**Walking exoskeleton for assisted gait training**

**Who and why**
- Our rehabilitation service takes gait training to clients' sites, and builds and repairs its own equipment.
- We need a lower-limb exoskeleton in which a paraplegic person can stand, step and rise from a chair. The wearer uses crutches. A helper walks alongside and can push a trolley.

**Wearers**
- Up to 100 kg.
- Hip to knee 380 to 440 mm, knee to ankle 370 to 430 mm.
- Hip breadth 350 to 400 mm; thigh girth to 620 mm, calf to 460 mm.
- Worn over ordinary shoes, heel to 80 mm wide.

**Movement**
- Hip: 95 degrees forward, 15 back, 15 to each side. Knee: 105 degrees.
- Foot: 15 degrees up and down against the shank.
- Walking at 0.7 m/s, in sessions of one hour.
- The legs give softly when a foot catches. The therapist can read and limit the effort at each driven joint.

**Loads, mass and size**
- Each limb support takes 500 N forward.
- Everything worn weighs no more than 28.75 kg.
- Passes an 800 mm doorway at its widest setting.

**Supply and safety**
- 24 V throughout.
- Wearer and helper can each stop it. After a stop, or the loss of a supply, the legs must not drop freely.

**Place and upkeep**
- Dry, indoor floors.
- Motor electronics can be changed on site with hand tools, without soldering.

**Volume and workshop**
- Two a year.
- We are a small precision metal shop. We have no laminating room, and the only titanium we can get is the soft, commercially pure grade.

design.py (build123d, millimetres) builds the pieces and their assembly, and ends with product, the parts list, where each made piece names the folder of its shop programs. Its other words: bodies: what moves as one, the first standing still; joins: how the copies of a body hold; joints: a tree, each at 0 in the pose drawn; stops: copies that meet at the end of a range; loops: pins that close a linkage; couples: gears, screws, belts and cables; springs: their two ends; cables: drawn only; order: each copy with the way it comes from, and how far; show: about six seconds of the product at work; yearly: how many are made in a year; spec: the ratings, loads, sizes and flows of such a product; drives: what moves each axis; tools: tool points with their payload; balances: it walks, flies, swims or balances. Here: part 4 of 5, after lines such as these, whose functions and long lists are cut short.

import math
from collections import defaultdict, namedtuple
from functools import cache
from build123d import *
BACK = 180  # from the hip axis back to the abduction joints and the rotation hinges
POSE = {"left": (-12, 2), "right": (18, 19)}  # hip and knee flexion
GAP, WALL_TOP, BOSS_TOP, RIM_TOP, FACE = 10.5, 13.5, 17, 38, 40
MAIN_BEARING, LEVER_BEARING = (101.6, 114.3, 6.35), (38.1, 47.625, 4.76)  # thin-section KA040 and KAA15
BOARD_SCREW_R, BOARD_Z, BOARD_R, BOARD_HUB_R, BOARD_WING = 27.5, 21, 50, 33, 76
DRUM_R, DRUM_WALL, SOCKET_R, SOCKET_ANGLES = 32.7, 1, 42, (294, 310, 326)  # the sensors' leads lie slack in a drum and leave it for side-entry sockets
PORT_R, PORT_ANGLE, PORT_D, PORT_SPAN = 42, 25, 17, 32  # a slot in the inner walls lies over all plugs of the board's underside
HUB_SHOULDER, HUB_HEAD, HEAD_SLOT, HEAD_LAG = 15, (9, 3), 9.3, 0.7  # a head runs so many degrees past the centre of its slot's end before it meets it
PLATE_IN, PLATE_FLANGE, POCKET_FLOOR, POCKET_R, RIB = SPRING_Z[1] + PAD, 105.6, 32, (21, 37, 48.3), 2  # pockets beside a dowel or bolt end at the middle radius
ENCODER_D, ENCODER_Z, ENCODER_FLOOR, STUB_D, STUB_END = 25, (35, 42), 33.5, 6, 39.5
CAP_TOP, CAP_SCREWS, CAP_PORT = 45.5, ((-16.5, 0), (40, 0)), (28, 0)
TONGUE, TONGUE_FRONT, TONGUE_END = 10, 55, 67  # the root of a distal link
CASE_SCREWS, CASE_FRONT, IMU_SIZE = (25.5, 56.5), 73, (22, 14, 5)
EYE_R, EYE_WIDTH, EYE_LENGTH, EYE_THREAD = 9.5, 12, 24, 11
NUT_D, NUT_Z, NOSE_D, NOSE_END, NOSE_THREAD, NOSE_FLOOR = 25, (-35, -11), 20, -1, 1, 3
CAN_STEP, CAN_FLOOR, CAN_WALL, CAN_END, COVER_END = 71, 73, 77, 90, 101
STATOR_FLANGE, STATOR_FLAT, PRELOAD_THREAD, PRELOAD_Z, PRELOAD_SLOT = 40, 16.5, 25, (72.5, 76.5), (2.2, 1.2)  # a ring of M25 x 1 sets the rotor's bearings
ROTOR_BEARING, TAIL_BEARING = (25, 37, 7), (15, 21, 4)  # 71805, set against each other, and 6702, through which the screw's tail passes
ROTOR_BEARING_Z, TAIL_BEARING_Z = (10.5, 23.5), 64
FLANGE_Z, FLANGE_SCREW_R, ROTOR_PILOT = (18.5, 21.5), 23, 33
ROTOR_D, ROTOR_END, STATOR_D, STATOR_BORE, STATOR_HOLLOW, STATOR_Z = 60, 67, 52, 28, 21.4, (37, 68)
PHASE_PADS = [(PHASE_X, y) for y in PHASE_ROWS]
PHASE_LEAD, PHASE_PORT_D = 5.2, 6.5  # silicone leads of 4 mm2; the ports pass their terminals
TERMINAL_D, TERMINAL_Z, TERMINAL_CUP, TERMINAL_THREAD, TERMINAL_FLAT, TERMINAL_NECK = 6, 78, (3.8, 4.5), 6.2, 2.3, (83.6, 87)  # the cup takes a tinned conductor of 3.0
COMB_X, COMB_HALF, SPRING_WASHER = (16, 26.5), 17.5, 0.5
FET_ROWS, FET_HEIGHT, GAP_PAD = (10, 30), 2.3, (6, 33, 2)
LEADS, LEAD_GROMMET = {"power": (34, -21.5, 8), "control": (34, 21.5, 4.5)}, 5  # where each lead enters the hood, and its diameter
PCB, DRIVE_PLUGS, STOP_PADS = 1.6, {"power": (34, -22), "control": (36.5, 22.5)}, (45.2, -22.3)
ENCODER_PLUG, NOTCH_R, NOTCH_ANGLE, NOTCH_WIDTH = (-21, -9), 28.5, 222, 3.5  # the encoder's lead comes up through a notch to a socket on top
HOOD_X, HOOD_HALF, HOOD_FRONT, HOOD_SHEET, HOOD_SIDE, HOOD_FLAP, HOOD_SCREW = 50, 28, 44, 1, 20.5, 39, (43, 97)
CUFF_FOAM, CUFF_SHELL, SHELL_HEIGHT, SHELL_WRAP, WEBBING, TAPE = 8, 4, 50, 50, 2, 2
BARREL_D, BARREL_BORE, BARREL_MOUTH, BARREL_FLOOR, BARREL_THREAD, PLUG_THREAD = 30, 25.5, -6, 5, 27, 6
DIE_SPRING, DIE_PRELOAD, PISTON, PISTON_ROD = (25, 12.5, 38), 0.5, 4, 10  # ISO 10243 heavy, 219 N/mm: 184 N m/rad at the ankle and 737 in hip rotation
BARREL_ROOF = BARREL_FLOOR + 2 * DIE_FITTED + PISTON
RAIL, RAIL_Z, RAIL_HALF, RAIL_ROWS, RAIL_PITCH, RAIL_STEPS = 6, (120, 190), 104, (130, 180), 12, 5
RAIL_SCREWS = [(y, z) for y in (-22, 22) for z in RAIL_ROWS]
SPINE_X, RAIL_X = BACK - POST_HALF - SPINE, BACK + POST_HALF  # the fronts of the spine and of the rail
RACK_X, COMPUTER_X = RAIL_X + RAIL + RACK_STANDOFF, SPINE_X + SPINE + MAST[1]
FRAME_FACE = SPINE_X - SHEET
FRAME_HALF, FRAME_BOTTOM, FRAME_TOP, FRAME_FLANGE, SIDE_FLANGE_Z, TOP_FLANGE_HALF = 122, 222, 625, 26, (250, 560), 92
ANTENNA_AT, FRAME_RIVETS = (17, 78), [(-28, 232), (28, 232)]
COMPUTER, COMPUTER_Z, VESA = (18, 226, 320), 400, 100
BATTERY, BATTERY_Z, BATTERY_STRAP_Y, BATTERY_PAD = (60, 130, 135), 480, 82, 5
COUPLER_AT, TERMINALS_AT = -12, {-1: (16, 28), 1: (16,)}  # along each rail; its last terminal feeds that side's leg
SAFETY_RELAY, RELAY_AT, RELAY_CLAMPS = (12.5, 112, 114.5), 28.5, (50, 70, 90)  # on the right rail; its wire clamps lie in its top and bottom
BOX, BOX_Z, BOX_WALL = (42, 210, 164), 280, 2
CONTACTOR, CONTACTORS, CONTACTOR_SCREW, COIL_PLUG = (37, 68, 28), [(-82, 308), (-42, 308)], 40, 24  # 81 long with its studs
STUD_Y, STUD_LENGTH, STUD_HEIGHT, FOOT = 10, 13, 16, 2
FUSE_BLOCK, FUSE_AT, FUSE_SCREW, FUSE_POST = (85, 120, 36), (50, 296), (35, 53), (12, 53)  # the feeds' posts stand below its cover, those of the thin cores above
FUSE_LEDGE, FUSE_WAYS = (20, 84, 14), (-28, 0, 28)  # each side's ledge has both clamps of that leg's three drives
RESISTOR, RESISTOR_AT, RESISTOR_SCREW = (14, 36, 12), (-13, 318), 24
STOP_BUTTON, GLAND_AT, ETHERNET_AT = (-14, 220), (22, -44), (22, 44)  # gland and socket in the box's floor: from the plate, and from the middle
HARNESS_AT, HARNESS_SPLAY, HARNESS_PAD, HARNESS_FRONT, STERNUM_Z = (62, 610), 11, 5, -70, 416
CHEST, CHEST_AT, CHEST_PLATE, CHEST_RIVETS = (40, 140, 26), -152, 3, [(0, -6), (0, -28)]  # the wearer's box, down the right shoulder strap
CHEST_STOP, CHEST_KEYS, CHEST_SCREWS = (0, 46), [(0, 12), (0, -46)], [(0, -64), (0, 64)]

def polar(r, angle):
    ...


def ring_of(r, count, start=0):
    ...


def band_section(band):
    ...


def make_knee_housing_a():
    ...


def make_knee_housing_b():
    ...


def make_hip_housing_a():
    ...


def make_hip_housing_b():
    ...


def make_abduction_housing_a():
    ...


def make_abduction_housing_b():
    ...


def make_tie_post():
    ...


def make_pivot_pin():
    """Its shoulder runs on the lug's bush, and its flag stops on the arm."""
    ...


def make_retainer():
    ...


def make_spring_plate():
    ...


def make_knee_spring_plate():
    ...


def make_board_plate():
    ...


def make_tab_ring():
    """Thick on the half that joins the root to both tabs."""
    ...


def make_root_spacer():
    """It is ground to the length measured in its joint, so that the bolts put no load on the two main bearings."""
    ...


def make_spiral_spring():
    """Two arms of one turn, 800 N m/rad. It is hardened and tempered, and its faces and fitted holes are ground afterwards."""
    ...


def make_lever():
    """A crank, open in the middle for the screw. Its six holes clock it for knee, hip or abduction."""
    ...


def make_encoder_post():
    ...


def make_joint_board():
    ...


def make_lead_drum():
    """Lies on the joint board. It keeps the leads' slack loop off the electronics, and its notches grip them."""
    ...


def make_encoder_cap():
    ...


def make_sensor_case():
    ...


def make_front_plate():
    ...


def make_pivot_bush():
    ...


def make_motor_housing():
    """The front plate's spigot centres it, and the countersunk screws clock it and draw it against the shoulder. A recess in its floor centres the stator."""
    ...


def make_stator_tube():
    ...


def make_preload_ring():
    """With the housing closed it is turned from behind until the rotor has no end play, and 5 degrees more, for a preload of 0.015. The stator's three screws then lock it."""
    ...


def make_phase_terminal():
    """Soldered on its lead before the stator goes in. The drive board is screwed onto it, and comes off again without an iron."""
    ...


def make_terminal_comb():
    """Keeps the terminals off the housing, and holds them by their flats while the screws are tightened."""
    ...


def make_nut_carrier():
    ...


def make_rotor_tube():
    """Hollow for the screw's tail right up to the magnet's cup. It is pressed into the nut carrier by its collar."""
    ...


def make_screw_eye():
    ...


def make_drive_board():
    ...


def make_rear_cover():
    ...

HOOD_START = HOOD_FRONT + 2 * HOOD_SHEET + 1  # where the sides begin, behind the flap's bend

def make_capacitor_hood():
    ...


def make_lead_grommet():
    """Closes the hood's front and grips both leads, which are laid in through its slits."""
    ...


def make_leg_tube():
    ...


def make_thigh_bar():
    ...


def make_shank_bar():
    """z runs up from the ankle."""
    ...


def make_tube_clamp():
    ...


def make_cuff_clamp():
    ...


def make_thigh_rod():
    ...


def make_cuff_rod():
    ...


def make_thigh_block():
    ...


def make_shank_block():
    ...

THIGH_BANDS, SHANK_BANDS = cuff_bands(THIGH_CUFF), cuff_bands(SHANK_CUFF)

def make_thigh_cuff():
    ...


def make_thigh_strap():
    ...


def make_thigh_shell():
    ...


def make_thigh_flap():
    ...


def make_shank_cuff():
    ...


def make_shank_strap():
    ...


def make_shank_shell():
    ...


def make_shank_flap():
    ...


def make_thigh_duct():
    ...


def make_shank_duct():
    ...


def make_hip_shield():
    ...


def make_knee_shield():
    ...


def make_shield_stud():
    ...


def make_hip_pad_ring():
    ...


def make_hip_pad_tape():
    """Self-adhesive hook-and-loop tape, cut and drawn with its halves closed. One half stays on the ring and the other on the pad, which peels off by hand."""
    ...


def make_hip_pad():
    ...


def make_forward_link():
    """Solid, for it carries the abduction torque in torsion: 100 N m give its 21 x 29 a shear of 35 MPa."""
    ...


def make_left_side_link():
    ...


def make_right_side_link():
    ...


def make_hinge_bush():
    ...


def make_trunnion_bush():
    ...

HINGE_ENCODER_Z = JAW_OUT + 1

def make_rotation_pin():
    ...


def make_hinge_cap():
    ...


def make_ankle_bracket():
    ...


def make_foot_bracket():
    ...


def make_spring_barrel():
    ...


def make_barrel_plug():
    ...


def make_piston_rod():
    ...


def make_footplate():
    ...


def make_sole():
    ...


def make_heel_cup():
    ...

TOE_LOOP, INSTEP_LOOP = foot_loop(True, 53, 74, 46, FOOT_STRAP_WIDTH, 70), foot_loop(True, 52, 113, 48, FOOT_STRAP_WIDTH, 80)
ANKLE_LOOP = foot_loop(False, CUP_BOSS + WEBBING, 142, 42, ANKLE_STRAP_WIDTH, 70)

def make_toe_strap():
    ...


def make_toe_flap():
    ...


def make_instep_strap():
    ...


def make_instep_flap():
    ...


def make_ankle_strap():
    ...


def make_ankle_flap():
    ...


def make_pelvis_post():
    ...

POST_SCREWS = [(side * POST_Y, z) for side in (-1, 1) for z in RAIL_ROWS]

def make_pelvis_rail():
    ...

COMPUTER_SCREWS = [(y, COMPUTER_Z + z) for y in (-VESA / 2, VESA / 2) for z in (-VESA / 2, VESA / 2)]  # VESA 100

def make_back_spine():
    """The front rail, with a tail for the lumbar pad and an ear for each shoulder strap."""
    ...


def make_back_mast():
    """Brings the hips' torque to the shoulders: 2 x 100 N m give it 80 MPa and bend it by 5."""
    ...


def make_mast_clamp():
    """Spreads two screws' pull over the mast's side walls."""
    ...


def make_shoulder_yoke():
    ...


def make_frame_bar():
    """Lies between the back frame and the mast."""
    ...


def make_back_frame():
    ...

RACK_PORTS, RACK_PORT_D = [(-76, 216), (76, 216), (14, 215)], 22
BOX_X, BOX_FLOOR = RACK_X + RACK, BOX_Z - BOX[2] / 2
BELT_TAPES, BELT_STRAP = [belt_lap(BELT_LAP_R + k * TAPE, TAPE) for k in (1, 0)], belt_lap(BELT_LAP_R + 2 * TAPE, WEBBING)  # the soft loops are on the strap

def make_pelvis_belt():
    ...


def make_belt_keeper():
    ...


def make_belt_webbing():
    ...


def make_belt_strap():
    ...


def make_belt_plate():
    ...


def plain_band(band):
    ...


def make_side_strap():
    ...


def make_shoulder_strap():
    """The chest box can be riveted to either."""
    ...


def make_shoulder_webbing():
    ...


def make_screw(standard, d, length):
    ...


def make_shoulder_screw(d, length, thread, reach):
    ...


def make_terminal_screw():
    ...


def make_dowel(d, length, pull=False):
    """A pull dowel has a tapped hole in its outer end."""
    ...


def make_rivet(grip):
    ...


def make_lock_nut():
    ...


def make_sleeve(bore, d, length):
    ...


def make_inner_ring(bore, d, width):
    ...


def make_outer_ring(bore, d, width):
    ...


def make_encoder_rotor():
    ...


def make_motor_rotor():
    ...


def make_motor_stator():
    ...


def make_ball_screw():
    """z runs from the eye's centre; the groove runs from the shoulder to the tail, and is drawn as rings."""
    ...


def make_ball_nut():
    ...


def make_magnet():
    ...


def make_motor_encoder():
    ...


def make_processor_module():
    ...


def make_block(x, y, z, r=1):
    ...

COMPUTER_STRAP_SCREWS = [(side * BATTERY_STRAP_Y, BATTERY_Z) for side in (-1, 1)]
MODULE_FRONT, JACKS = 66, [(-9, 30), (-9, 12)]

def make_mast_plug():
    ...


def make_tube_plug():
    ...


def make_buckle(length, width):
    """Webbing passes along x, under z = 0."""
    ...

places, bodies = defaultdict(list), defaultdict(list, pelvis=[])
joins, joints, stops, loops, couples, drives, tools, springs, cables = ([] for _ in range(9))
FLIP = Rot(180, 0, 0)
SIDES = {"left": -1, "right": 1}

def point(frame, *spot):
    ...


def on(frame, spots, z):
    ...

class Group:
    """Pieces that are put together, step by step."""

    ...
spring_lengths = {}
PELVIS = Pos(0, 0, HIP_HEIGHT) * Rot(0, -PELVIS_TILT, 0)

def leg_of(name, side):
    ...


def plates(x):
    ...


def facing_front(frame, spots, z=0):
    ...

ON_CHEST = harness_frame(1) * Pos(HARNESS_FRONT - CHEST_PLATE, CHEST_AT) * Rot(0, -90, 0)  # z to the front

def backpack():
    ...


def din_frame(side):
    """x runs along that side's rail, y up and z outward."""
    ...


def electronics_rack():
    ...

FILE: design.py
def whole_robot():
    robot = Group("robot", "pelvis")
    robot.put("Pelvis rail", plates(RAIL_X))
    for name, side in SIDES.items():
        robot.add(legs[name].group, PELVIS, (0, side, 0), 200)
    robot.put("Button screw M6x16", on(plates(RAIL_X + RAIL), POST_SCREWS, 0), travel=30)
    robot.add(backpack(), PELVIS, (-1, 0, 0), 120)
    robot.put("Button screw M6x16", facing_front(plates(SPINE_X), POST_SCREWS), travel=30)
    robot.put("Standoff M5x40", on(plates(RAIL_X + RAIL), RAIL_SCREWS, 0), travel=20)
    rack, rails = electronics_rack()
    robot.add(rack, PELVIS, (1, 0, 0), 100)
    robot.put("Button screw M5x10", on(plates(BOX_X), RAIL_SCREWS, 0), travel=20)
    for side, terminals in TERMINALS_AT.items():
        for piece, x in [("Bus coupler", COUPLER_AT)] + [("Bus terminal", x) for x in terminals]:
            robot.put(piece, din_frame(side) * Pos(x, 0), travel=20, snap=rails[side])
    robot.put("Safety relay", din_frame(1) * Pos(RELAY_AT, 0), travel=20, snap=rails[1])
    return robot


legs = {name: leg_of(name, side) for name, side in SIDES.items()}
robot = whole_robot()


# ================================================================ cables
# Rails
#   24 V motors: off-board battery with a slow 60 A fuse, which also takes the braking current; tether of 2 x 6 mm2 with a plug that parts when it is snagged; two contactors
#     in series (80 A); fuse block (40 A a drive); two silicone leads of 2.5 mm2 in a sleeve to each drive board.
#     The controller keeps the six drives together under 50 A; rising from a chair, 450 W at the joints, takes about 30. A bridge's 57 A flow at low speed, and draw 5 to 20 A.
#   24 V standby, 0.2 A: from the tether ahead of the contactors, through a 2 A fuse and a thin core in each drive's sleeve, to its gate supply and nothing else.
#   24 V logic, 3 A: the pack on the back, with its main switch and 5 A fuse. It feeds the computer, the couplers, the safety relay and, from each rail's last terminal,
#     the chain abduction, hip, knee (0.4 A a leg). Each joint board makes 5 V and 3.3 V from it and passes it on to its drive's gate supply.
#     It also measures it: at 21 V the wearer is told to sit down, and no further step is begun.
#   The rails' returns meet only at the fuse block. The bus cables have no return and their pairs are coupled by capacitors, so no motor current can flow in a signal lead.
# Stop: the buttons on the chest and on the power box (two break contacts each) and a watchdog output of the first terminal lie in both channels of the safety relay.
#   It closes only on the chest box's start button and with both contactors proved open. The other button asks for a step. The relay's three contacts:
#     1 the first contactor's coil; 2 the precharge resistor's way round the second contactor, so that after a stop either contactor alone cuts the rail;
#     3 ENABLE, the second thin core in each drive's sleeve, and the supply of the terminal's output that closes the second contactor 1 s later.
#   Without ENABLE a buffer on each drive board cuts the processor off from the gate drivers, whose pull-downs turn the three lower transistors on and short the motor.
#   Either battery alone keeps them on: the logic pack if the tether parts, the tether if the logic pack is flat, fused or switched off.
#   The short damps and does not hold. Under 77 N m a knee yields by 15 to 30 degrees a second at 30 degrees, 30 to 70 at 90 and 100 to 230 at 120, so the wearer uses crutches and a helper or a harness.
# Motor: six MOSFETs of its drive board, by three phase leads. Motor encoder: drive board. Gate signals, currents and rotor angle: control cable to the joint board.
# Spring encoder, joint encoder, inertial unit: joint board, through the bush of the encoder cap. Rotation encoder: the hip's joint board. There are no brakes and no fans.
# A joint board goes in with all its leads plugged. The sensors' leads have a plug at each end; bus, hinge and supply leads end outside the joint in keyed plugs.
def cable(d, finish, *route):
    """route: (body, frame, points ...); the cable runs smoothly through all the points."""
    spots = [(body, Vector(point(frame, *spot))) for body, frame, *points in route for spot in points]
    ways = [(b - a).normalized() for (_, a), (_, b) in zip(spots, spots[1:])]
    through = [[body, list(spot), list((before + after).normalized())] for (body, spot), before, after in zip(spots, ways[:1] + ways, ways + ways[-1:])]
    cables.append({"d": d, "finish": finish, "through": through})


def in_line_plug(d, finish, run, k, length):
    """A mated pair of plugs on a run, from its point k toward the next."""
    body, frame, *points = run
    start, onward = Vector(points[k]), Vector(points[k + 1])
    cable(d, finish, (body, frame, tuple(start), tuple(start + (onward - start).normalized() * length)))


LINK_TIE, THIGH_TIE = 132, 110  # from the hip; between the ties the knee's leads loop over the hip's axis, and below them a free bow lets the thigh be set longer
BLACK, WHITE, YELLOW, GREY = "black rubber", "#e6e0d4 plastic", "#d9c91e plastic", "grey plastic"
PLUGS = {"control": (4, 0.5), "bus in": (-3, 4), "bus out": (-3, -4), "hinge": (2.5, -5)}  # behind the housing's port
PLUG_END = BOARD_Z - 6.3  # JST SH, mated


def from_board(joint, plug):
    """From a plug of the joint board through the port and out of the gap between the housings."""
    x, y, _ = Vector(polar(PORT_R, PORT_ANGLE)) + PLUGS[plug]
    level = {"control": 3, "bus in": -1.4, "bus out": -5.5, "hinge": -8.7}[plug]
    foot, out, r = Vector(x, y), Vector(66, 0 if "hip" in joint.name else 28), min(PLUG_END - level, 18)
    way = (out - foot).normalized()
    curve = [tuple(foot + way * (r - across) + (0, 0, level + r - down)) for across, down in (polar(r, 0), polar(r, 45), polar(r, 80))]
    socket = [(PORT_R + 2.5, 0, BOARD_Z), (PORT_R + 2.5, 4, PLUG_END + 1)] if plug == "hinge" else [(x, y, BOARD_Z)]
    return (joint.bodies[0], joint.board, *socket, *curve, (out.X, out.Y, level))


def backward(run):
    return (*run[:2], *run[:1:-1])


def into_hood(joint, lead, across=False, aside=False):
    """To a plug of the drive board; a lead that comes from the other side first crosses in front of the hood. A knee's inner lead turns aside, out of the way of the shank cuff's rod."""
    x, y = DRIVE_PLUGS[lead]
    notch = LEADS[lead][:2]
    crossing = [(51 - y / 5, -y, -4), (50 - y / 5, 0, -2), (42 - y / 5, 0.8 * y, 10)] if across else []
    ahead = (notch[0] + 4, 0.7 * notch[1], 25) if aside else (notch[0] + 1, notch[1], 26)
    return (f"{joint.name} actuator", joint.can, *crossing, ahead, (*notch, HOOD_FRONT), (*notch, HOOD_START + LEAD_GROMMET + 3), (x, y, CAN_END - 10), (x, y, CAN_END))

def joint_cables(joint):
    case, (fixed, moving) = f"{joint.name} actuator", joint.bodies
    for pad in PHASE_PADS:
        cable(PHASE_LEAD, "red rubber", (case, joint.can, (*pad, TERMINAL_Z), (*pad, STATOR_Z[1] - 1.5)))
    (x, y), notch, over = ENCODER_PLUG, polar(NOTCH_R + 0.5, NOTCH_ANGLE), CAN_END + PCB + 1.5
    slack = [(-11.5, 0, CAN_END - 5), (-16, 4, CAN_END - 6), (-20, 0, CAN_END - 8), (-16, -10, CAN_END - 9), (-19, -17, CAN_END - 6)]
    cable(1.5, GREY, (case, joint.can, *slack, (*notch, CAN_END), (notch[0], notch[1] + 2, over + 1), (x, y - 5, over), (x, y - 2, over)))
    mouth = (*LEADS["power"][:2], HOOD_START + LEAD_GROMMET)  # the standby and enable cores leave the sleeve behind the grommet
    cable(2.5, GREY, (case, joint.can, mouth, (*DRIVE_PLUGS["power"], CAN_END - 22), (STOP_PADS[0] - 2, STOP_PADS[1], CAN_END - 10), (*STOP_PADS, CAN_END)))
    far, case_x, case_y = joint.link * FLIP, sum(CASE_SCREWS) / 2, 6 - CASE_FRONT
    lead = [(ENCODER_D / 2, 0, FACE - 2), (22, 0, FACE - 2)]

    def through_drum(k, x):
        """Down from the bush, in a slack curve round the post, and through a notch to socket k. A knee's leads go round the other way, one above the other, so that bending unwinds them."""
        end, z = SOCKET_ANGLES[k], BOARD_Z + PCB + 3.8
        wrap = end - joint.entry - (360 if "knee" in joint.name else 0)
        r, steps = min(23, 3400 / abs(wrap)) - 2 * k, math.ceil(abs(wrap) / 40)
        curve = [(*polar(r, joint.entry + wrap * step / steps), z + (1.5 * (k - 1) if wrap < 0 else 0)) for step in range(1, steps)]
        return (moving, far, (x, 0, PLATE_IN + 1)), (fixed, joint.board, *curve, (*polar(DRUM_R - 4, end), z - 1), (*polar(DRUM_R + 1, end), z - 2), (*polar(SOCKET_R - 1, end), BOARD_Z + PCB + 1.5))

    cable(1.5, GREY, (moving, far, *lead), *through_drum(2, 25))
    over = [(*CAP_PORT, FACE + 2), (35, -14, FACE + 4), (41, -36, FACE + 1.8), (case_x + 3, case_y + 6, FACE + 1.6), (case_x + 1, case_y, 20)]
    for k, (start, x) in enumerate((([*lead, *over], 1), ([(case_x - 1, -TONGUE_FRONT - 5, -3)], -1))):  # spring encoder, inertial unit
        outside = (moving, joint.link, *start, (case_x + x, case_y, -8), (case_x + x, case_y, -20), (case_x + 3 + x, case_y + 6, -FACE - 1.6), (41 + x, -36, -FACE - 1.8))
        cable(1.8, GREY, outside, (moving, far, (35 + x, 14, FACE + 4), (CAP_PORT[0] + 1 + x, 3, FACE + 3.8), (CAP_PORT[0] + x, 0, FACE - 1)), *through_drum(k, CAP_PORT[0] + x))


def leg_cables(leg, side):
    abduction, hip, knee, out = leg.abduction, leg.hip, leg.knee, -side
    (_, sideways), (forward, thigh) = abduction.bodies, hip.bodies
    power, control = LEADS["power"][2], LEADS["control"][2]
    for joint in (abduction, hip, knee):
        joint_cables(joint)

    def back(body, *points):
        return (body, PELVIS, *[(x, side * y, z) for x, y, z in points])

    def beside(body, frame, *points):
        return (body, frame, *[(x, y, out * z) for x, y, z in points])

    def from_fuses(way, dy, dz):
        """From its way on this side's ledge of the fuse block, down beside the cover and through the port. The three lie in a bundle, each at its own (dy, dz)."""
        ledge, start, (y, z) = FUSE_AT[0] + side * (FUSE_BLOCK[0] - FUSE_LEDGE[0]) / 2, FUSE_AT[1] + FUSE_WAYS[way], RACK_PORTS[1]
        lane, height = ledge + side * dy, BOX_X + 29 - dz
        inside = [(BOX_X + FUSE_LEDGE[2] + 2, ledge, start), (height - 1, lane, start - 16), *[(height, lane, 262)] * (way > 0)]
        if side < 0:
            inside += [(height, -4 - dy / 2, 246 + dy), (height, -40, 242 + dy), (BOX_X + 21 - dz, 8 - y - dy, z + 9 + dz / 2 + dy / 2)]
        else:
            inside += [(height - 1, lane - 2, 240 + dz / 4), (BOX_X + 20 - 0.6 * dz, y + 1 + dy, z + 7 + 0.8 * dz)]
        return ("pelvis", PELVIS, *inside), back("pelvis", (BOX_X + 2, y + dy, z + dz), (RACK_X - 2, y + dy, z + dz), (RACK_X - 19 + dy / 2, y + 12 + dy, z - 1 + dz), (RACK_X - 24 + dy - dz, 116 + dz, 210 + dz))

    cable(control, GREY, from_board(abduction, "control"), (abduction.bodies[0], abduction.frame, (76, -34, 20 * side), (96, -62, 22 * side)), into_hood(abduction, "control", side > 0))
    cable(control, GREY, from_board(hip, "control"), beside(forward, hip.frame, (92, 8, 10)), into_hood(hip, "control", side > 0))
    rocking = (f"{knee.name} actuator", knee.can)
    cable(control, GREY, from_board(knee, "control"), (*rocking, (51, 7 + 7 * side, 0)), into_hood(knee, "control", aside=side < 0))  # slack for the actuator to rock

    cable(power, BLACK, *from_fuses(0, -4.2, 2.5), back("pelvis", (240, 146, 190), (BACK + 56, 184, 128), (BACK + 32 + 12 * side, 186, 84), (BACK + 3 + 20 * side, 166, 90)), into_hood(abduction, "power"))
    hip_loop = [(205, 100, 46), (135, 120, 52), (92, 104, 52), (88, 70, 44)] if side < 0 else [(212, 64, 66), (140, 62, 76), (96, 42, 80), (88, 20, 54)]
    cable(power, BLACK, *from_fuses(1, 4.2, 2.5), back("pelvis", (242, 132, 150)), back(sideways, (250, 190, 70)), beside(forward, hip.frame, *hip_loop), into_hood(hip, "power"))
    power_plug, bus_plug = [(106, 84, 32), (94, 52, 34)], [(116, 82, 39), (104, 50, 40)]  # the knee's, where the bow comes back to the thigh
    cable(power, BLACK, *from_fuses(2, 0, -4.8), back("pelvis", (254, 120, 140)), back(sideways, (258, 165, 15)),
          beside(forward, hip.frame, (246, -12, 22), (190, -16, 32), (LINK_TIE, -31, 14.5), (84, -18, 44), (30, -4, 60)),
          beside(thigh, hip.link, (4, -24, 64), (40, -58, 56), (80, -64, 28), (THIGH_TIE, -64, 17), (150, -80, 24), (200, -122, 28), (240, -116, 30)),
          beside(thigh, knee.frame, *power_plug, (76, 10, 45), (74, -34, 40)), (*rocking, *[(41, 0, 9)] * (side > 0)), into_hood(knee, "power", aside=side > 0))

    feed = TERMINALS_AT[side][-1]
    down = back("pelvis", (RAIL_X + 14, 92, 236), (RAIL_X + 16, 86, 190), (RAIL_X + 16, 84, 130), (210, 88, 86))
    cable(4, BLACK, ("pelvis", din_frame(side), (feed, -36, MODULE_FRONT - 4), (feed, -38, MODULE_FRONT + 10), (feed * 0.8, -54, MODULE_FRONT + 20)), down, backward(from_board(abduction, "bus in")))
    cable(4, WHITE, from_board(abduction, "bus out"), back("pelvis", (200, 94, 92), (240, 110, 70)), back(sideways, (266, 175, -2)),
          beside(forward, hip.frame, (256, -22, 34), (200, -28, 32), (LINK_TIE, -37, 13), (108, -22, 16)), backward(from_board(hip, "bus in")))
    cable(4, WHITE, from_board(hip, "bus out"), beside(forward, hip.frame, (84, -18, 18), (74, -22, 48), (30, -14, 59)),
          beside(thigh, hip.link, (12, -20, 64), (44, -51, 60), (82, -61, 34), (THIGH_TIE, -64, 22.6), (152, -76, 30), (200, -116, 34), (234, -113, 37)),
          beside(thigh, knee.frame, *bus_plug, (83, 12, 46), (82, -22, 45), (80, -40, 20)), backward(from_board(knee, "bus in")))
    in_line_plug(9, BLACK, down, 1, 36)  # bus plugs
    in_line_plug(9, BLACK, beside(forward, hip.frame, (200, -28, 32), (LINK_TIE, -34, 19)), 0, 30)
    in_line_plug(9, YELLOW, beside(thigh, knee.frame, *bus_plug), 0, 28)
    in_line_plug(5, BLACK, beside(forward, hip.frame, (146, -60, -14), (LINK_TIE, -46, -14)), 0, 12)  # hinge encoder's plug
    for run, k in (*[(backward(into_hood(joint, "power")), 3) for joint in (abduction, hip)], (beside(thigh, knee.frame, *power_plug), 0)):
        in_line_plug(11, YELLOW, run, k, 22)  # keyed plug with two power and two signal contacts
    for body, frame, x, ring in ((forward, hip.frame, LINK_TIE, [(-25, 0), (-25.5, 15), (-31, 19.5), (-39, 16), (-56, 12), (-57, 0), (-56, -12), (-41, -14), (-26, -12)]),
                                 (thigh, hip.link, THIGH_TIE, [(-61.5, 0), (-59.5, 17), (-64, 25.6), (-68.5, 17), (-66.5, 0), (-66.5, -12), (-64, -14), (-61.5, -12)])):
        cable(2, BLACK, beside(body, frame, *[(x, *spot) for spot in ring + ring[:1]]))  # cable tie
    top = HINGE_ENCODER_Z + ENCODER_Z[1] - ENCODER_Z[0] - 3
    round_cap = [(205, -72, -20), (165, -72, -22)] if side < 0 else []  # the left one leaves its cap to the rear
    cable(2, GREY, (sideways, leg.rotation, (-ENCODER_D / 2, 0, top), (-22, 0, top)), beside(forward, hip.frame, *round_cap, (146, -60, -14), (LINK_TIE, -41, -12), (110, -20, -14)), backward(from_board(hip, "hinge")))


for name, side in SIDES.items():
    leg_cables(legs[name], side)

COMPUTER_TOP, COMPUTER_BACK = COMPUTER_Z + COMPUTER[2] / 2, COMPUTER_X + COMPUTER[0]
BATTERY_X, BATTERY_BOTTOM = COMPUTER_BACK + BATTERY_PAD + BATTERY[0] / 2, BATTERY_Z - BATTERY[2] / 2
(TETHER_X, TETHER_Y), (ETHERNET_X, ETHERNET_Y) = ((BOX_X + height, y) for height, y in (GLAND_AT, ETHERNET_AT))
CORES = (TETHER_X, TETHER_Y, BOX_FLOOR + 7)  # the tether's sheath ends in the gland
TETHER = ("pelvis", PELVIS, CORES, (TETHER_X, TETHER_Y, BOX_FLOOR - 30), (TETHER_X + 22, TETHER_Y, 90), (TETHER_X + 80, TETHER_Y, 24),
          (TETHER_X + 150, TETHER_Y, 10), (TETHER_X + 220, TETHER_Y, 22), (TETHER_X + 300, TETHER_Y, 50))
cable(12, WHITE, TETHER)
in_line_plug(24, GREY, TETHER, 4, 70)  # two-pole battery plugs, 80 A, that part at 60 N


def at_module(side, x, y, depth=4):
    """Out of a jack or wire clamp in a module's front."""
    return [point(PELVIS.inverse() * din_frame(side), x, y, MODULE_FRONT + z) for z in (-depth, 10)]


def at_relay(clamp):
    """Out of a wire clamp in the relay's bottom."""
    return [point(PELVIS.inverse() * din_frame(1), RELAY_AT, y - SAFETY_RELAY[1] / 2, RELAY_CLAMPS[clamp]) for y in (4, -3)]


def through_rack(dy, dz):
    return [(x, RACK_PORTS[2][0] + dy, RACK_PORTS[2][1] + dz) for x in (RACK_X - 6, BOX_X + 3)]


def in_box(*points):
    """(y, z, height above the plate)"""
    return [(BOX_X + height, y, z) for y, z, height in points]


JACK_IN, JACK_OUT, SUPPLY_CLAMP = *[(COUPLER_AT + x, y, 12) for x, y in JACKS], (COUPLER_AT + 16, 36)
STUDS = [(y + side * STUD_Y, z - CONTACTOR[1] / 2 - 8, STUD_HEIGHT) for y, z in CONTACTORS for side in (-1, 1)]  # in and out of the first contactor, then of the second
FEED, RETURN, STANDBY, ENABLE = [(FUSE_AT[0] + y * FUSE_POST[0], FUSE_AT[1] + z * FUSE_POST[1], STUD_HEIGHT) for z in (-1, 1) for y in (-1, 1)]
PRECHARGE = [(RESISTOR_AT[0], RESISTOR_AT[1] + end * RESISTOR_SCREW / 2, STUD_HEIGHT) for end in (-1, 1)]
COILS = [(y + 6, z + COIL_PLUG, CONTACTOR[2] + 3) for y, z in CONTACTORS]
FAN_OUT = (RACK_PORTS[2][0] - 4, RACK_PORTS[2][1] + 2, 3)  # the sheath of the relay's cable ends in the port
STANDBY_LEAD = ("pelvis", PELVIS, *in_box(STUDS[0], (-95, 266, 28), (-94, 280, 34), (-94, 316, 34), (-86, 346, 30), (-50, 353, 24), (10, 354, 19), STANDBY))
cable(2, "red rubber", STANDBY_LEAD)
in_line_plug(9, BLACK, STANDBY_LEAD, 2, 32)  # its 2 A fuse
CHEST_LEAD = [point(PELVIS.inverse() * ON_CHEST, x, CHEST_KEYS[1][1], z) for x, z in ((6, 10), (CHEST[0] / 2 - 4, 2.3), (CHEST[0] / 2 + 10, 2.3))]
for d, finish, *points in (
    (5, GREY, (ETHERNET_X, ETHERNET_Y, BOX_FLOOR), (ETHERNET_X, ETHERNET_Y, BOX_FLOOR - 40), (ETHERNET_X + 90, ETHERNET_Y, 84), (ETHERNET_X + 300, ETHERNET_Y, 38)),  # tether, Ethernet
    (5, GREY, (COMPUTER_BACK, 26, 246), (RACK_X - 56, 26, 212), *through_rack(4, -3), *in_box((17, 216, 21), (26, 229, 30), (40, 231, 26)), (ETHERNET_X, ETHERNET_Y, BOX_FLOOR + 22)),  # computer to its socket
    (5, "red rubber", CORES, (TETHER_X - 1, TETHER_Y - 2, BOX_FLOOR + 16), *in_box((-52, 232, 11), (-72, 246, 9), (-88, 254, 13), STUDS[0])),  # tether to the first contactor
    (5, "red rubber", *in_box(*STUDS[1:3])),  # contactor to contactor
    (5, "red rubber", *in_box(STUDS[3], (-12, 256, 13), (14, 247, 13), FEED)),  # contactor to fuses
    (5, BLACK, CORES, (TETHER_X - 1, TETHER_Y + 3, BOX_FLOOR + 16), *in_box((-32, 232, 14), (-12, 239, 12), (14, 236, 12), (42, 232, 12), RETURN)),  # return
    (7, GREY, *at_relay(1), (RACK_X - 60, 62, 234), (RACK_X - 42, 22, 226), *through_rack(-4, 2)),  # relay to the box; its cores go on
    (3, GREY, *in_box(FAN_OUT, (4, 217, 9), (-6, 218, 9), (*STOP_BUTTON, BOX[0] - 28))),  # to the stop button
    *[(3, GREY, *in_box(FAN_OUT, (4 + 3 * k, 224, 6), (-2 + 4 * k, 240, 4), (-3 + 4 * k, 276, 8), (-8 + 8 * k, 304 + 6 * k, 28), (-20, 316 + 14 * k, 33), *[(-52, 322, 33)] * (k == 0), coil))
      for k, coil in enumerate(COILS)],  # to each coil and its proving contact
    (2, "red rubber", *in_box(FAN_OUT, (2, 224, 5), (-14, 238, 4), (-44, 252, 5), STUDS[2])),  # from the link between the contactors to the second contact
    (2, "red rubber", *in_box(FAN_OUT, (4, 226, 4), (-6, 242, 3), (-9, 276, 7), (-12, 296, 15), PRECHARGE[0])),  # and from that to the resistor
    (2, "red rubber", *in_box(PRECHARGE[1], (-9, 322, 20), (-16, 300, 21), (-18, 276, 18), STUDS[3])),  # which ends behind the second contactor
    (2, YELLOW, *in_box(FAN_OUT, (10, 226, 6), (5, 242, 5), (5, 280, 7), (4, 330, 9), (18, 347, 11), (44, 355, 12), ENABLE)),  # the third contact
    *[(2, finish, *in_box(post, (FUSE_AT[0] + side * 22, 345 + k * 3, 22 + k * 2), (FUSE_AT[0] + side * 32, 336, 21 + k * 2), (FUSE_AT[0] + side * 32, FUSE_AT[1] + FUSE_WAYS[2] - 4, 22)))
      for k, (post, finish) in enumerate(((STANDBY, "red rubber"), (ENABLE, YELLOW))) for side in (-1, 1)],  # the thin cores join the drives' sleeves
    (4, GREY, *at_module(-1, TERMINALS_AT[-1][0], -36), (RACK_X - 22, -84, 254), (RACK_X - 32, -30, 250), (RACK_X - 56, 30, 240), *at_relay(0)[::-1]),  # logic rail, watchdog, second coil and the relay's state
    (3, BLACK, *at_module(1, COUPLER_AT + 16, -36), (RACK_X - 36, 84, 254), (RACK_X - 26, 40, 236), *through_rack(3, 4), *in_box((22, 224, 8), (44, 226, 7), (60, 230, 9), RETURN)),  # logic return
    (5, BLACK, *CHEST_LEAD, (HARNESS_FRONT - 10, 0, 412), (HARNESS_FRONT - 6, -96, 452), (HARNESS_FRONT + 16, -170, 452), (40, -232, 436), (120, -170, 432), (COMPUTER_BACK + 8, -122, 400), (COMPUTER_BACK + 14, -96, 270),
     (RACK_X - 62, -56, 238), (RACK_X - 62, 20, 230), (RACK_X - 68, 76, 226), *at_relay(2)[::-1]),  # chest box to the relay
    (4, "red rubber", (BATTERY_X, 20, BATTERY_Z + BATTERY[2] / 2), (BATTERY_X - 6, -10, COMPUTER_TOP + 22), (COMPUTER_BACK - 2, -62, COMPUTER_TOP + 22), (COMPUTER_BACK - 9, -74, COMPUTER_TOP)),  # battery to computer
    *[(4, "red rubber", (BATTERY_X, side * 40, BATTERY_BOTTOM), (BATTERY_X + 6, side * 52, 390), (BATTERY_X + 8, side * 86, 366), *at_module(side, *SUPPLY_CLAMP)[::-1]) for side in (-1, 1)],  # and to the couplers
    (5, YELLOW, (COMPUTER_BACK, -96, 396), (COMPUTER_BACK + 18, -102, 386), (COMPUTER_BACK + 22, -106, 352), *at_module(-1, *JACK_IN)[::-1]),  # computer to the left leg's coupler
    (5, YELLOW, *at_module(-1, *JACK_OUT), (RACK_X - 40, -104, 342), (RACK_X - 22, -76, 378), (RACK_X - 16, 0, 380), (RACK_X - 15, 80, 376), (RACK_X - 15, 102, 352), *at_module(1, *JACK_IN)[::-1]),  # and on to the right leg's
    *[(3, BLACK, (FRAME_FACE + ANTENNA_AT[0], y, FRAME_TOP - 8), (FRAME_FACE + ANTENNA_AT[0] + 8, y * 1.05, 596), (COMPUTER_BACK - 9, y * 1.15, 582), (COMPUTER_BACK - 9, y * 1.15, COMPUTER_TOP))
      for y in (-ANTENNA_AT[1], ANTENNA_AT[1])],
):
    cable(d, finish, ("pelvis", PELVIS, *points))
for d, x, (_, y), r in ((3, 14, CHEST_STOP, 8), (2, 10, CHEST_KEYS[0], 6)):  # the lead's cores run on to the other two buttons
    cable(d, GREY, ("pelvis", ON_CHEST, (6, CHEST_KEYS[1][1], 11), *[(x, along, x / 2 + 5) for along in range(CHEST_KEYS[1][1] + 14, y - 10, 12)], (r, y, 11)))


# ================================================================ materials and bought parts
AL7075, AL6061, AL5052, STAINLESS, SHAFT_STEEL = "aluminium 7075-T6", "aluminium 6061-T6", "aluminium 5052-H32", "stainless steel 303", "alloy steel 42CrMo4"
MADE = {
    (AL7075, "aluminium"): ["Knee housing a", "Knee housing b", "Hip housing a", "Hip housing b", "Abduction housing a", "Abduction housing b",
                            "Spring plate", "Knee spring plate", "Board plate", "Tab ring", "Root spacer", "Lever", "Front plate", "Nut carrier",
                            "Stator tube", "Leg tube", "Thigh bar", "Shank bar", "Forward link", "Left side link", "Right side link", "Ankle bracket", "Foot bracket", "Pelvis post",
                            "Cuff clamp", "Back spine", "Mast clamp"],
    (AL6061, "aluminium"): ["Tie post", "Encoder post", "Motor housing", "Rear cover", "Tube clamp", "Thigh block", "Shank block", "Barrel plug", "Pelvis rail", "Rack plate", "Shield stud", "Retainer",
                            "Shoulder yoke", "Frame bar", "Rail carrier", "Chest plate", "Belt keeper"],
    (AL5052, "aluminium"): ["Capacitor hood", "Belt plate"],
    (AL5052, "black paint"): ["Back frame"],
    (AL6061, "black paint"): ["Thigh shell", "Shank shell", "Back mast"],
    (AL7075, "black paint"): ["Spring barrel", "Footplate"],
    ("spring steel", "blackened steel"): ["Spiral spring"],
    (STAINLESS, "stainless steel"): ["Rotor tube", "Preload ring"],
    ("brass C360", "brass"): ["Phase terminal"],
    (SHAFT_STEEL, "steel"): ["Screw eye", "Piston rod", "Rotation pin", "Pivot pin", "Thigh rod", "Cuff rod"],
    ("phosphor bronze", "bronze"): ["Pivot bush", "Hinge bush", "Trunnion bush"],
    ("PA12", "black plastic"): ["Encoder cap", "Sensor case", "Hinge cap", "Heel cup", "Power box", "Lead drum", "Terminal comb"],
    ("PA12", "white plastic"): ["Chest box"],
    ("PA12", "#5e5650 plastic"): ["Knee shield", "Hip shield"],
    ("ABS", "black plastic"): ["Thigh duct", "Shank duct"],
    ("rubber", "black rubber"): ["Sole", "Lead grommet"],
    ("foam", "#1e1e1e fabric"): ["Thigh cuff", "Shank cuff", "Hip pad ring", "Hip pad", "Lumbar pad", "Back pad", "Back cushion", "Pelvis belt", "Battery pad"],  # faced with cloth
    ("fabric", "#26302a fabric"): ["Shoulder strap"],  # padded spacer cloth
    ("fabric", "#2b2b2b fabric"): ["Thigh strap", "Thigh flap", "Shank strap", "Shank flap", "Toe strap", "Toe flap", "Instep strap", "Instep flap", "Ankle strap", "Ankle flap", "Battery strap", "Belt webbing", "Hip pad tape"],
    ("fabric", "#55524f fabric"): ["Shoulder webbing", "Buckle webbing", "Load lifter", "Sternum strap", "Belt strap", "Side strap"],
    ("FR4", "green"): ["Drive board", "Joint board"],
}


def thread(male, d, pitch, z0, z1, spot=(0, 0)):
    return {"male": male, "d": d, "pitch": pitch, "from": [*spot, z0], "to": [*spot, z1]}


def unit(name, material, finish, grams, *threads):
    return {"bought": name, "material": material, "finish": finish, "grams": grams, **({"threads": list(threads)} if threads else {})}


SCREW_KINDS = {"Cap screw": "ISO4762", "Button screw": "ISO7380", "Countersunk screw": "ISO10642", "Set screw": "ISO4026", "Rivet": "RIVET"}
DOWEL_KINDS = {"Dowel": "hardened dowel pin ISO 8734", "Pull dowel": "hardened dowel pin with pulling thread ISO 8735"}
MOTOR, BALL_SCREW, ENCODER = "frameless outrunner motor 60 mm, 24 V 1000 W, 2.5 N m", "ball screw 12 x 4 with nut", "17-bit absolute encoder 25 x 7, 5 V"
MAIN, SMALL, DIE = "thin-section four-point ball bearing KA040", "thin-section ball bearing KAA15", "die spring ISO 10243 25 x 38, 219 N/mm"
STERNUM = "side-release buckle clip, 20 mm"
TAPES = {"Thigh": THIGH_BANDS[-2:], "Shank": SHANK_BANDS[-2:], "Toe": TOE_LOOP[-2:], "Instep": INSTEP_LOOP[-2:], "Ankle": ANKLE_LOOP[-2:], "Belt": BELT_TAPES}  # loop and hook
THRUST, TAIL = "angular contact ball bearing 71805, 25 x 37 x 7", "thin-section ball bearing 6702 ZZ, 15 x 21 x 4"
pieces = {name: {"folder": name.lower().replace(" ", "_"), "material": material, "finish": finish} for (material, finish), names in MADE.items() for name in names}
pieces |= {name: {"bought": f"{standard} {name.split()[-1]}"} for name in places for kind, standard in SCREW_KINDS.items() if name.rpartition(" ")[0] == kind}
for name in places:
    kind, _, size = name.rpartition(" ")
    if kind in DOWEL_KINDS:
        d, length = map(int, size.split("x"))
        pieces[name] = unit(f"{DOWEL_KINDS[kind]} {size}", "bearing steel 100Cr6", "steel", round(0.006 * d * d * length, 1))
for closure, bands in TAPES.items():
    for side, band in zip(("loop", "hook"), bands):
        length = round(band_section(band).area / TAPE)
        pieces[f"{closure} {side} tape"] = unit(f"sew-on {side} tape {band.width} x {length}", "fabric", "#1e1e1e fabric", round(0.00035 * band.width * length, 1))
pieces |= {name: unit(DIE, "spring steel", "red paint", 55) for name in spring_lengths}
pieces |= {
    "Lock nut": {"bought": "ISO7040 M6"},
    "Encoder magnet": {"bought": "MAGNET 6x2.5"},
    "Antenna nut": {"bought": "ISO4032 M5"},
    "Tail bearing inner ring": unit(TAIL, "bearing steel 100Cr6", "steel", 1.4),
    "Tail bearing outer ring": unit(TAIL, "bearing steel 100Cr6", "steel", 2.2),
    "Rotor bearing inner ring": unit(THRUST, "bearing steel 100Cr6", "steel", 8),
    "Rotor bearing outer ring": unit(THRUST, "bearing steel 100Cr6", "steel", 13),
    "Main bearing inner ring": unit(MAIN, "bearing steel 100Cr6", "steel", 32),
    "Main bearing outer ring": unit(MAIN, "bearing steel 100Cr6", "steel", 54),
    "Lever bearing inner ring": unit(SMALL, "bearing steel 100Cr6", "steel", 7),
    "Lever bearing outer ring": unit(SMALL, "bearing steel 100Cr6", "steel", 11),
    "Motor stator": unit(MOTOR, "copper", "copper", 300),
    "Motor rotor": unit(MOTOR, "steel C45", "blackened steel", 200, *[thread(False, 3, 0.5, FLANGE_Z[1], ROTOR_BEARING_Z[1] + 7, spot) for spot in ring_of(FLANGE_SCREW_R, 4, 45)]),
    "Ball screw": unit(BALL_SCREW, "bearing steel 100Cr6", "steel", 96, thread(True, 8, 1, EYE_LENGTH - EYE_THREAD, EYE_LENGTH)),
    "Ball nut": unit(BALL_SCREW, "bearing steel 100Cr6", "#55524c steel", 80, thread(True, NOSE_D, 1, NUT_Z[1], NOSE_END)),
    "Encoder stator": unit(ENCODER, "PBT-GF30", "black plastic", 3),
    "Encoder rotor": unit(ENCODER, "PBT-GF30", "grey plastic", 1),
    "Motor encoder": unit("12-bit magnetic encoder module, 3.3 V", "PBT-GF30", "green plastic", 4),
    "Processor module": unit("plug-in EtherCAT processor module, 3.3 V 1 W", "FR4", "green", 6),
    "Inertial unit": unit("nine-axis inertial unit, 3.3 V", "FR4", "green", 3),
    "Hub screw": unit("low-head shoulder screw 5 x 15, M4", SHAFT_STEEL, "blackened steel", 4, thread(True, 4, 0.7, -HUB_SHOULDER, -HUB_SHOULDER - 8)),
    "Terminal screw": unit("button head screw M3 x 6 with captive spring washer", SHAFT_STEEL, "zinc steel", 0.6, thread(True, 3, 0.5, 0, SPRING_WASHER - 6)),
    "Gap pad": unit("self-adhesive thermal gap pad", "silicone", "grey rubber", 1),  # 2.5 thick, squeezed to 2
    "Computer": unit("fanless computer, 24 V 25 W", AL6061, "black paint", 1000, *[thread(False, 4, 0.7, 0, 9, spot) for spot in COMPUTER_SCREWS],
                     *[thread(False, 4, 0.7, COMPUTER[0], COMPUTER[0] - 9, spot) for spot in COMPUTER_STRAP_SCREWS]),
    "Logic battery": unit("lithium battery pack 22.2 V 5 Ah with main switch, protection board, thermistor and 5 A fuse", "PVC", "#5a78b4 plastic", 750),
    "Standoff M4x30": unit("hexagon standoff M4 x 30, male-female", AL6061, "aluminium", 3.5, thread(True, 4, 0.7, 0, -7), thread(False, 4, 0.7, 30, 20)),
    "Standoff M5x40": unit("hexagon standoff M5 x 40, male-female", AL6061, "aluminium", 9, thread(True, 5, 0.8, 0, -6), thread(False, 5, 0.8, 40, 30)),
    "Antenna": unit("WLAN stub antenna, M5 foot", "ABS", "black plastic", 8, thread(True, 5, 0.8, 0, -8)),
    "DIN rail": unit("DIN rail TS 35 x 7.5", AL6061, "aluminium", 9),
    "Bus coupler": unit("EtherCAT coupler EK1100, 24 V 2 W", "PC", "#d8d2c0 plastic", 105),
    "Bus terminal": unit("EtherCAT terminal, 24 V 1 W", "PC", "#d8d2c0 plastic", 50),
    "Contactor": unit("DC contactor 80 A, 81 x 37 x 28, with proving contact, coil 24 V 2 W", "PBT-GF30", "black plastic", 190),
    "Fuse block": unit("fuse and distribution block 120 x 85, 6 x 40 A, with return bar and two signal posts", "PBT-GF30", "black plastic", 200),
    "Safety relay": unit("two-channel safety relay for TS 35, 12.5 x 112 x 114.5, watched reset, three make contacts 6 A, 24 V 2 W", "PC", "yellow plastic", 175),
    "Precharge resistor": unit("aluminium-clad resistor 10 ohm 25 W", AL6061, "aluminium", 15),
    "Chest stop button": unit("emergency stop switch 16 mm, two break contacts, 24 V 1 A", "PA6", "red plastic", 14, thread(True, 16, 1, 0, -10)),
    "Chest stop nut": unit("panel nut M16 x 1", "PA6", "black plastic", 1, thread(False, 16, 1, 0, 4)),
    "Push button": unit("push button switch 12 mm, 24 V 0.2 A", "PA6", "black plastic", 4, thread(True, 12, 1, 0, -10)),
    "Push button nut": unit("panel nut M12 x 1", "PA6", "black plastic", 0.5, thread(False, 12, 1, 0, 3)),
    "Stop button": unit("emergency stop switch 22 mm, two break contacts, 24 V 3 A", "PA6", "red plastic", 35, thread(True, 22, 1, 0, -12)),
    "Button nut": unit("panel nut M22 x 1", "PA6", "black plastic", 2, thread(False, 22, 1, 0, 4)),
    "Cable gland": unit("cable gland M20", "PA6", "grey plastic", 10, thread(True, 20, 1.5, 0, -8)),
    "Ethernet socket": unit("RJ45 panel coupler M20", "PA6", "black plastic", 14, thread(True, 20, 1.5, 0, -12)),
    "Gland nut": unit("gland nut M20 x 1.5", "PA6", "grey plastic", 1.5, thread(False, 20, 1.5, 0, 4)),
    "Grommet": unit("cable grommet for a 22 mm hole", "rubber EPDM", "black rubber", 1),
    "Tube plug": unit("ribbed end plug for tube 12 x 1.5", "PP", "black plastic", 0.5),
    "Mast plug": unit("ribbed end plug for box tube 40 x 30 x 2", "PP", "black plastic", 3.5),
    "Strap buckle": unit("ladder-lock buckle clip, 25 mm", "acetal (POM)", "dark grey plastic", 5),
    "Small buckle": unit("ladder-lock buckle clip, 20 mm", "acetal (POM)", "grey plastic", 3),
    "Sternum buckle": unit(STERNUM, "acetal (POM)", "dark grey plastic", 4),
    "Sternum buckle plug": unit(STERNUM, "acetal (POM)", "dark grey plastic", 3),
}
for name, threads in {
    "Preload ring": [thread(True, PRELOAD_THREAD, 1, *PRELOAD_Z)],
    "Motor housing": [thread(False, PRELOAD_THREAD, 1, CAN_FLOOR, CAN_WALL)],
    "Spring barrel": [thread(False, BARREL_THREAD, 1, BARREL_ROOF + PLUG_THREAD, BARREL_ROOF - 1)],
    "Barrel plug": [thread(True, BARREL_THREAD, 1, BARREL_ROOF, BARREL_ROOF + PLUG_THREAD - 2)],
    "Piston rod": [thread(True, 8, 1, EYE_LENGTH - EYE_THREAD, EYE_LENGTH - 2)],
    "Screw eye": [thread(False, 8, 1, EYE_LENGTH, EYE_LENGTH - EYE_THREAD - 1)],
}.items():
    pieces[name]["threads"] = threads


def gait(left, right, lean):
    """Hip and knee flexion of each leg, and the sideways shift."""
    move = {}
    for name, angles in (("left", left), ("right", right)):
        move |= {f"{name} hip": angles[0] - POSE[name][0], f"{name} knee": angles[1] - POSE[name][1], f"{name} abduction": lean * SIDES[name]}
    return move


def copies(name, piece):
    return [place * piece for place in places[name]]


if __name__ == "__main__":
    assembly = Compound(children=[
        *copies("Lever", make_lever()),  # Lever
        *copies("Front plate", make_front_plate()),  # Front plate
        *copies("Pivot bush", make_pivot_bush()),  # Pivot bush
        *copies("Rotor bearing inner ring", make_inner_ring(*ROTOR_BEARING)),  # Rotor bearing inner ring
        *copies("Rotor bearing outer ring", make_outer_ring(*ROTOR_BEARING)),  # Rotor bearing outer ring
        *copies("Nut carrier", make_nut_carrier()),  # Nut carrier
        *copies("Rotor tube", make_rotor_tube()),  # Rotor tube
        *copies("Motor rotor", make_motor_rotor()),  # Motor rotor
        *copies("Countersunk screw M3x10", make_screw("ISO10642", 3, 10)),  # Countersunk screw M3x10
        *copies("Encoder magnet", make_magnet()),  # Encoder magnet
        *copies("Stator tube", make_stator_tube()),  # Stator tube
        *copies("Motor stator", make_motor_stator()),  # Motor stator
        *copies("Preload ring", make_preload_ring()),  # Preload ring
        *copies("Countersunk screw M2.5x6", make_screw("ISO10642", 2.5, 6)),  # Countersunk screw M2.5x6
        *copies("Terminal comb", make_terminal_comb()),  # Terminal comb
        *copies("Phase terminal", make_phase_terminal()),  # Phase terminal
        *copies("Terminal screw", make_terminal_screw()),  # Terminal screw
        *copies("Motor housing", make_motor_housing()),  # Motor housing
        *copies("Button screw M3x8", make_screw("ISO7380", 3, 8)),  # Button screw M3x8
        *copies("Tail bearing inner ring", make_inner_ring(*TAIL_BEARING)),  # Tail bearing inner ring
        *copies("Tail bearing outer ring", make_outer_ring(*TAIL_BEARING)),  # Tail bearing outer ring
        *copies("Ball nut", make_ball_nut()),  # Ball nut

        *copies("Ball screw", make_ball_screw()),  # Ball screw
        *copies("Screw eye", make_screw_eye()),  # Screw eye
        *copies("Motor encoder", make_motor_encoder()),  # Motor encoder
        *copies("Button screw M2.5x6", make_screw("ISO7380", 2.5, 6)),  # Button screw M2.5x6
        *copies("Drive board", make_drive_board()),  # Drive board
        *copies("Rear cover", make_rear_cover()),  # Rear cover
        *copies("Gap pad", make_block(*GAP_PAD)),  # Gap pad
        *copies("Countersunk screw M3x16", make_screw("ISO10642", 3, 16)),  # Countersunk screw M3x16
        *copies("Lead grommet", make_lead_grommet()),  # Lead grommet
        *copies("Capacitor hood", make_capacitor_hood()),  # Capacitor hood
        *copies("Dowel 8x20", make_dowel(8, 20)),  # Dowel 8x20
        *copies("Abduction housing b", make_abduction_housing_b()),  # Abduction housing b
        *copies("Tie post", make_tie_post()),  # Tie post
        *copies("Pelvis post", make_pelvis_post()),  # Pelvis post
        *copies("Dowel 6x35", make_dowel(6, 35)),  # Dowel 6x35
        *copies("Button screw M6x16", make_screw("ISO7380", 6, 16)),  # Button screw M6x16
        *copies("Abduction housing a", make_abduction_housing_a()),  # Abduction housing a
        *copies("Pivot pin", make_pivot_pin()),  # Pivot pin
        *copies("Lever bearing inner ring", make_inner_ring(*LEVER_BEARING)),  # Lever bearing inner ring
        *copies("Lever bearing outer ring", make_outer_ring(*LEVER_BEARING)),  # Lever bearing outer ring
        *copies("Main bearing inner ring", make_inner_ring(*MAIN_BEARING)),  # Main bearing inner ring
        *copies("Main bearing outer ring", make_outer_ring(*MAIN_BEARING)),  # Main bearing outer ring
        *copies("Retainer", make_retainer()),  # Retainer
        *copies("Countersunk screw M2x6", make_screw("ISO10642", 2, 6)),  # Countersunk screw M2x6
        *copies("Left side link", make_left_side_link()),  # Left side link
        *copies("Tab ring", make_tab_ring()),  # Tab ring
        *copies("Dowel 6x20", make_dowel(6, 20)),  # Dowel 6x20
        *copies("Dowel 8x40", make_dowel(8, 40)),  # Dowel 8x40
        *copies("Spiral spring", make_spiral_spring()),  # Spiral spring
        *copies("Hub screw", make_shoulder_screw(5, HUB_SHOULDER, 4, 8)),  # Hub screw
        *copies("Spring plate", make_spring_plate()),  # Spring plate
        *copies("Knee spring plate", make_knee_spring_plate()),  # Knee spring plate
        *copies("Cap screw M4x20", make_screw("ISO4762", 4, 20)),  # Cap screw M4x20
        *copies("Encoder post", make_encoder_post()),  # Encoder post
        *copies("Joint board", make_joint_board()),  # Joint board
        *copies("Lead drum", make_lead_drum()),  # Lead drum
        *copies("Button screw M3x12", make_screw("ISO7380", 3, 12)),  # Button screw M3x12
        *copies("Processor module", make_processor_module()),  # Processor module
        *copies("Root spacer", make_root_spacer()),  # Root spacer
        *copies("Board plate", make_board_plate()),  # Board plate
        *copies("Cap screw M6x50", make_screw("ISO4762", 6, 50)),  # Cap screw M6x50
        *copies("Encoder stator", make_sleeve(12, ENCODER_D, ENCODER_Z[1] - ENCODER_Z[0])),  # Encoder stator
        *copies("Encoder rotor", make_encoder_rotor()),  # Encoder rotor
        *copies("Button screw M3x6", make_screw("ISO7380", 3, 6)),  # Button screw M3x6
        *copies("Encoder cap", make_encoder_cap()),  # Encoder cap
        *copies("Inertial unit", make_block(*IMU_SIZE)),  # Inertial unit
        *copies("Sensor case", make_sensor_case()),  # Sensor case
        *copies("Button screw M4x25", make_screw("ISO7380", 4, 25)),  # Button screw M4x25
        *copies("Hip housing a", make_hip_housing_a()),  # Hip housing a
        *copies("Forward link", make_forward_link()),  # Forward link
        *copies("Hip housing b", make_hip_housing_b()),  # Hip housing b
        *copies("Leg tube", make_leg_tube()),  # Leg tube
        *copies("Hip pad ring", make_hip_pad_ring()),  # Hip pad ring
        *copies("Hip pad tape", make_hip_pad_tape()),  # Hip pad tape
        *copies("Hip pad", make_hip_pad()),  # Hip pad
        *copies("Cuff clamp", make_cuff_clamp()),  # Cuff clamp
        *copies("Cap screw M5x16", make_screw("ISO4762", 5, 16)),  # Cap screw M5x16
        *copies("Cap screw M4x14", make_screw("ISO4762", 4, 14)),  # Cap screw M4x14
        *copies("Tube clamp", make_tube_clamp()),  # Tube clamp
        *copies("Cuff rod", make_cuff_rod()),  # Cuff rod
        *copies("Thigh rod", make_thigh_rod()),  # Thigh rod
        *copies("Button screw M4x35", make_screw("ISO7380", 4, 35)),  # Button screw M4x35
        *copies("Thigh shell", make_thigh_shell()),  # Thigh shell
        *copies("Thigh block", make_thigh_block()),  # Thigh block
        *copies("Button screw M4x10", make_screw("ISO7380", 4, 10)),  # Button screw M4x10
        *copies("Thigh strap", make_thigh_strap()),  # Thigh strap
        *copies("Thigh flap", make_thigh_flap()),  # Thigh flap
        *copies("Thigh loop tape", plain_band(TAPES["Thigh"][0])),  # Thigh loop tape
        *copies("Thigh hook tape", plain_band(TAPES["Thigh"][1])),  # Thigh hook tape
        *copies("Rivet 4x8", make_rivet(8)),  # Rivet 4x8
        *copies("Thigh cuff", make_thigh_cuff()),  # Thigh cuff
        *copies("Set screw M5x5", make_screw("ISO4026", 5, 5)),  # Set screw M5x5
        *copies("Tube plug", make_tube_plug()),  # Tube plug
        *copies("Knee housing b", make_knee_housing_b()),  # Knee housing b
        *copies("Thigh bar", make_thigh_bar()),  # Thigh bar
        *copies("Knee housing a", make_knee_housing_a()),  # Knee housing a
        *copies("Shank shell", make_shank_shell()),  # Shank shell
        *copies("Shank block", make_shank_block()),  # Shank block
        *copies("Shank strap", make_shank_strap()),  # Shank strap
        *copies("Shank flap", make_shank_flap()),  # Shank flap
        *copies("Shank loop tape", plain_band(TAPES["Shank"][0])),  # Shank loop tape
        *copies("Shank hook tape", plain_band(TAPES["Shank"][1])),  # Shank hook tape
        *copies("Shank cuff", make_shank_cuff()),  # Shank cuff
        *copies("Ankle bracket", make_ankle_bracket()),  # Ankle bracket
        *copies("Shank bar", make_shank_bar()),  # Shank bar
        *copies("Button screw M6x35", make_screw("ISO7380", 6, 35)),  # Button screw M6x35
        *copies("Footplate", make_footplate()),  # Footplate
        *copies("Toe strap", make_toe_strap()),  # Toe strap
        *copies("Rivet 4x6", make_rivet(6)),  # Rivet 4x6
        *copies("Toe flap", make_toe_flap()),  # Toe flap
        *copies("Toe loop tape", plain_band(TAPES["Toe"][0])),  # Toe loop tape
        *copies("Toe hook tape", plain_band(TAPES["Toe"][1])),  # Toe hook tape
        *copies("Instep strap", make_instep_strap()),  # Instep strap
        *copies("Instep flap", make_instep_flap()),  # Instep flap
        *copies("Instep loop tape", plain_band(TAPES["Instep"][0])),  # Instep loop tape
        *copies("Instep hook tape", plain_band(TAPES["Instep"][1])),  # Instep hook tape
        *copies("Sole", make_sole()),  # Sole
        *copies("Heel cup", make_heel_cup()),  # Heel cup
        *copies("Ankle strap", make_ankle_strap()),  # Ankle strap
        *copies("Rivet 4x4", make_rivet(4)),  # Rivet 4x4
        *copies("Ankle flap", make_ankle_flap()),  # Ankle flap
        *copies("Ankle loop tape", plain_band(TAPES["Ankle"][0])),  # Ankle loop tape
        *copies("Ankle hook tape", plain_band(TAPES["Ankle"][1])),  # Ankle hook tape
        *copies("Foot bracket", make_foot_bracket()),  # Foot bracket
        *copies("Button screw M5x10", make_screw("ISO7380", 5, 10)),  # Button screw M5x10
        *copies("Hinge bush", make_hinge_bush()),  # Hinge bush
        *copies("Trunnion bush", make_trunnion_bush()),  # Trunnion bush
        *copies("Dowel 12x45", make_dowel(12, 45)),  # Dowel 12x45
        *copies("Dowel 6x45", make_dowel(6, 45)),  # Dowel 6x45
        *copies("Spring barrel", make_spring_barrel()),  # Spring barrel
        *copies("Left ankle spring", make_sleeve(DIE_SPRING[1], DIE_SPRING[0], spring_lengths["Left ankle spring"])),  # Left ankle spring
        *copies("Piston rod", make_piston_rod()),  # Piston rod
        *copies("Idle ankle spring", make_sleeve(DIE_SPRING[1], DIE_SPRING[0], spring_lengths["Idle ankle spring"])),  # Idle ankle spring
        *copies("Barrel plug", make_barrel_plug()),  # Barrel plug
        *copies("Dowel 8x28", make_dowel(8, 28)),  # Dowel 8x28
        *copies("Pull dowel 6x16", make_dowel(6, 16, pull=True)),  # Pull dowel 6x16
        *copies("Button screw M6x40", make_screw("ISO7380", 6, 40)),  # Button screw M6x40
        *copies("Lock nut", make_lock_nut()),  # Lock nut
        *copies("Shank duct", make_shank_duct()),  # Shank duct
        *copies("Button screw M4x8", make_screw("ISO7380", 4, 8)),  # Button screw M4x8
        *copies("Thigh duct", make_thigh_duct()),  # Thigh duct
        *copies("Hip shield", make_hip_shield()),  # Hip shield
        *copies("Knee shield", make_knee_shield()),  # Knee shield
        *copies("Shield stud", make_shield_stud()),  # Shield stud
        *copies("Rotation pin", make_rotation_pin()),  # Rotation pin
        *copies("Rotation spring", make_sleeve(DIE_SPRING[1], DIE_SPRING[0], spring_lengths["Rotation spring"])),  # Rotation spring
        *copies("Hinge cap", make_hinge_cap()),  # Hinge cap
        *copies("Right side link", make_right_side_link()),  # Right side link
        *copies("Right ankle spring", make_sleeve(DIE_SPRING[1], DIE_SPRING[0], spring_lengths["Right ankle spring"])),  # Right ankle spring
        *copies("Pelvis rail", make_pelvis_rail()),  # Pelvis rail
        *copies("Back spine", make_back_spine()),  # Back spine
        *copies("Back mast", make_back_mast()),  # Back mast
        *copies("Mast plug", make_mast_plug()),  # Mast plug
        *copies("Mast clamp", make_mast_clamp()),  # Mast clamp
        *copies("Cap screw M6x45", make_screw("ISO4762", 6, 45)),  # Cap screw M6x45
        *copies("Shoulder yoke", make_shoulder_yoke()),  # Shoulder yoke
        *copies("Frame bar", make_frame_bar()),  # Frame bar
        *copies("Back frame", make_back_frame()),  # Back frame
        *copies("Rivet 4x10", make_rivet(10)),  # Rivet 4x10
        *copies("Belt webbing", make_belt_webbing()),  # Belt webbing
        *copies("Belt strap", make_belt_strap()),  # Belt strap
        *copies("Belt loop tape", plain_band(TAPES["Belt"][0])),  # Belt loop tape
        *copies("Belt hook tape", plain_band(TAPES["Belt"][1])),  # Belt hook tape
        *copies("Side strap", make_side_strap()),  # Side strap
        *copies("Small buckle", make_buckle(24, 20)),  # Small buckle
        *copies("Belt plate", make_belt_plate()),  # Belt plate
        *copies("Rivet 4x5.5", make_rivet(5.5)),  # Rivet 4x5.5
        *copies("Pelvis belt", make_pelvis_belt()),  # Pelvis belt
        *copies("Belt keeper", make_belt_keeper()),  # Belt keeper
        *copies("Rivet 4x12", make_rivet(12)),  # Rivet 4x12
        *copies("Shoulder strap", make_shoulder_strap()),  # Shoulder strap
        *copies("Shoulder webbing", make_shoulder_webbing()),  # Shoulder webbing
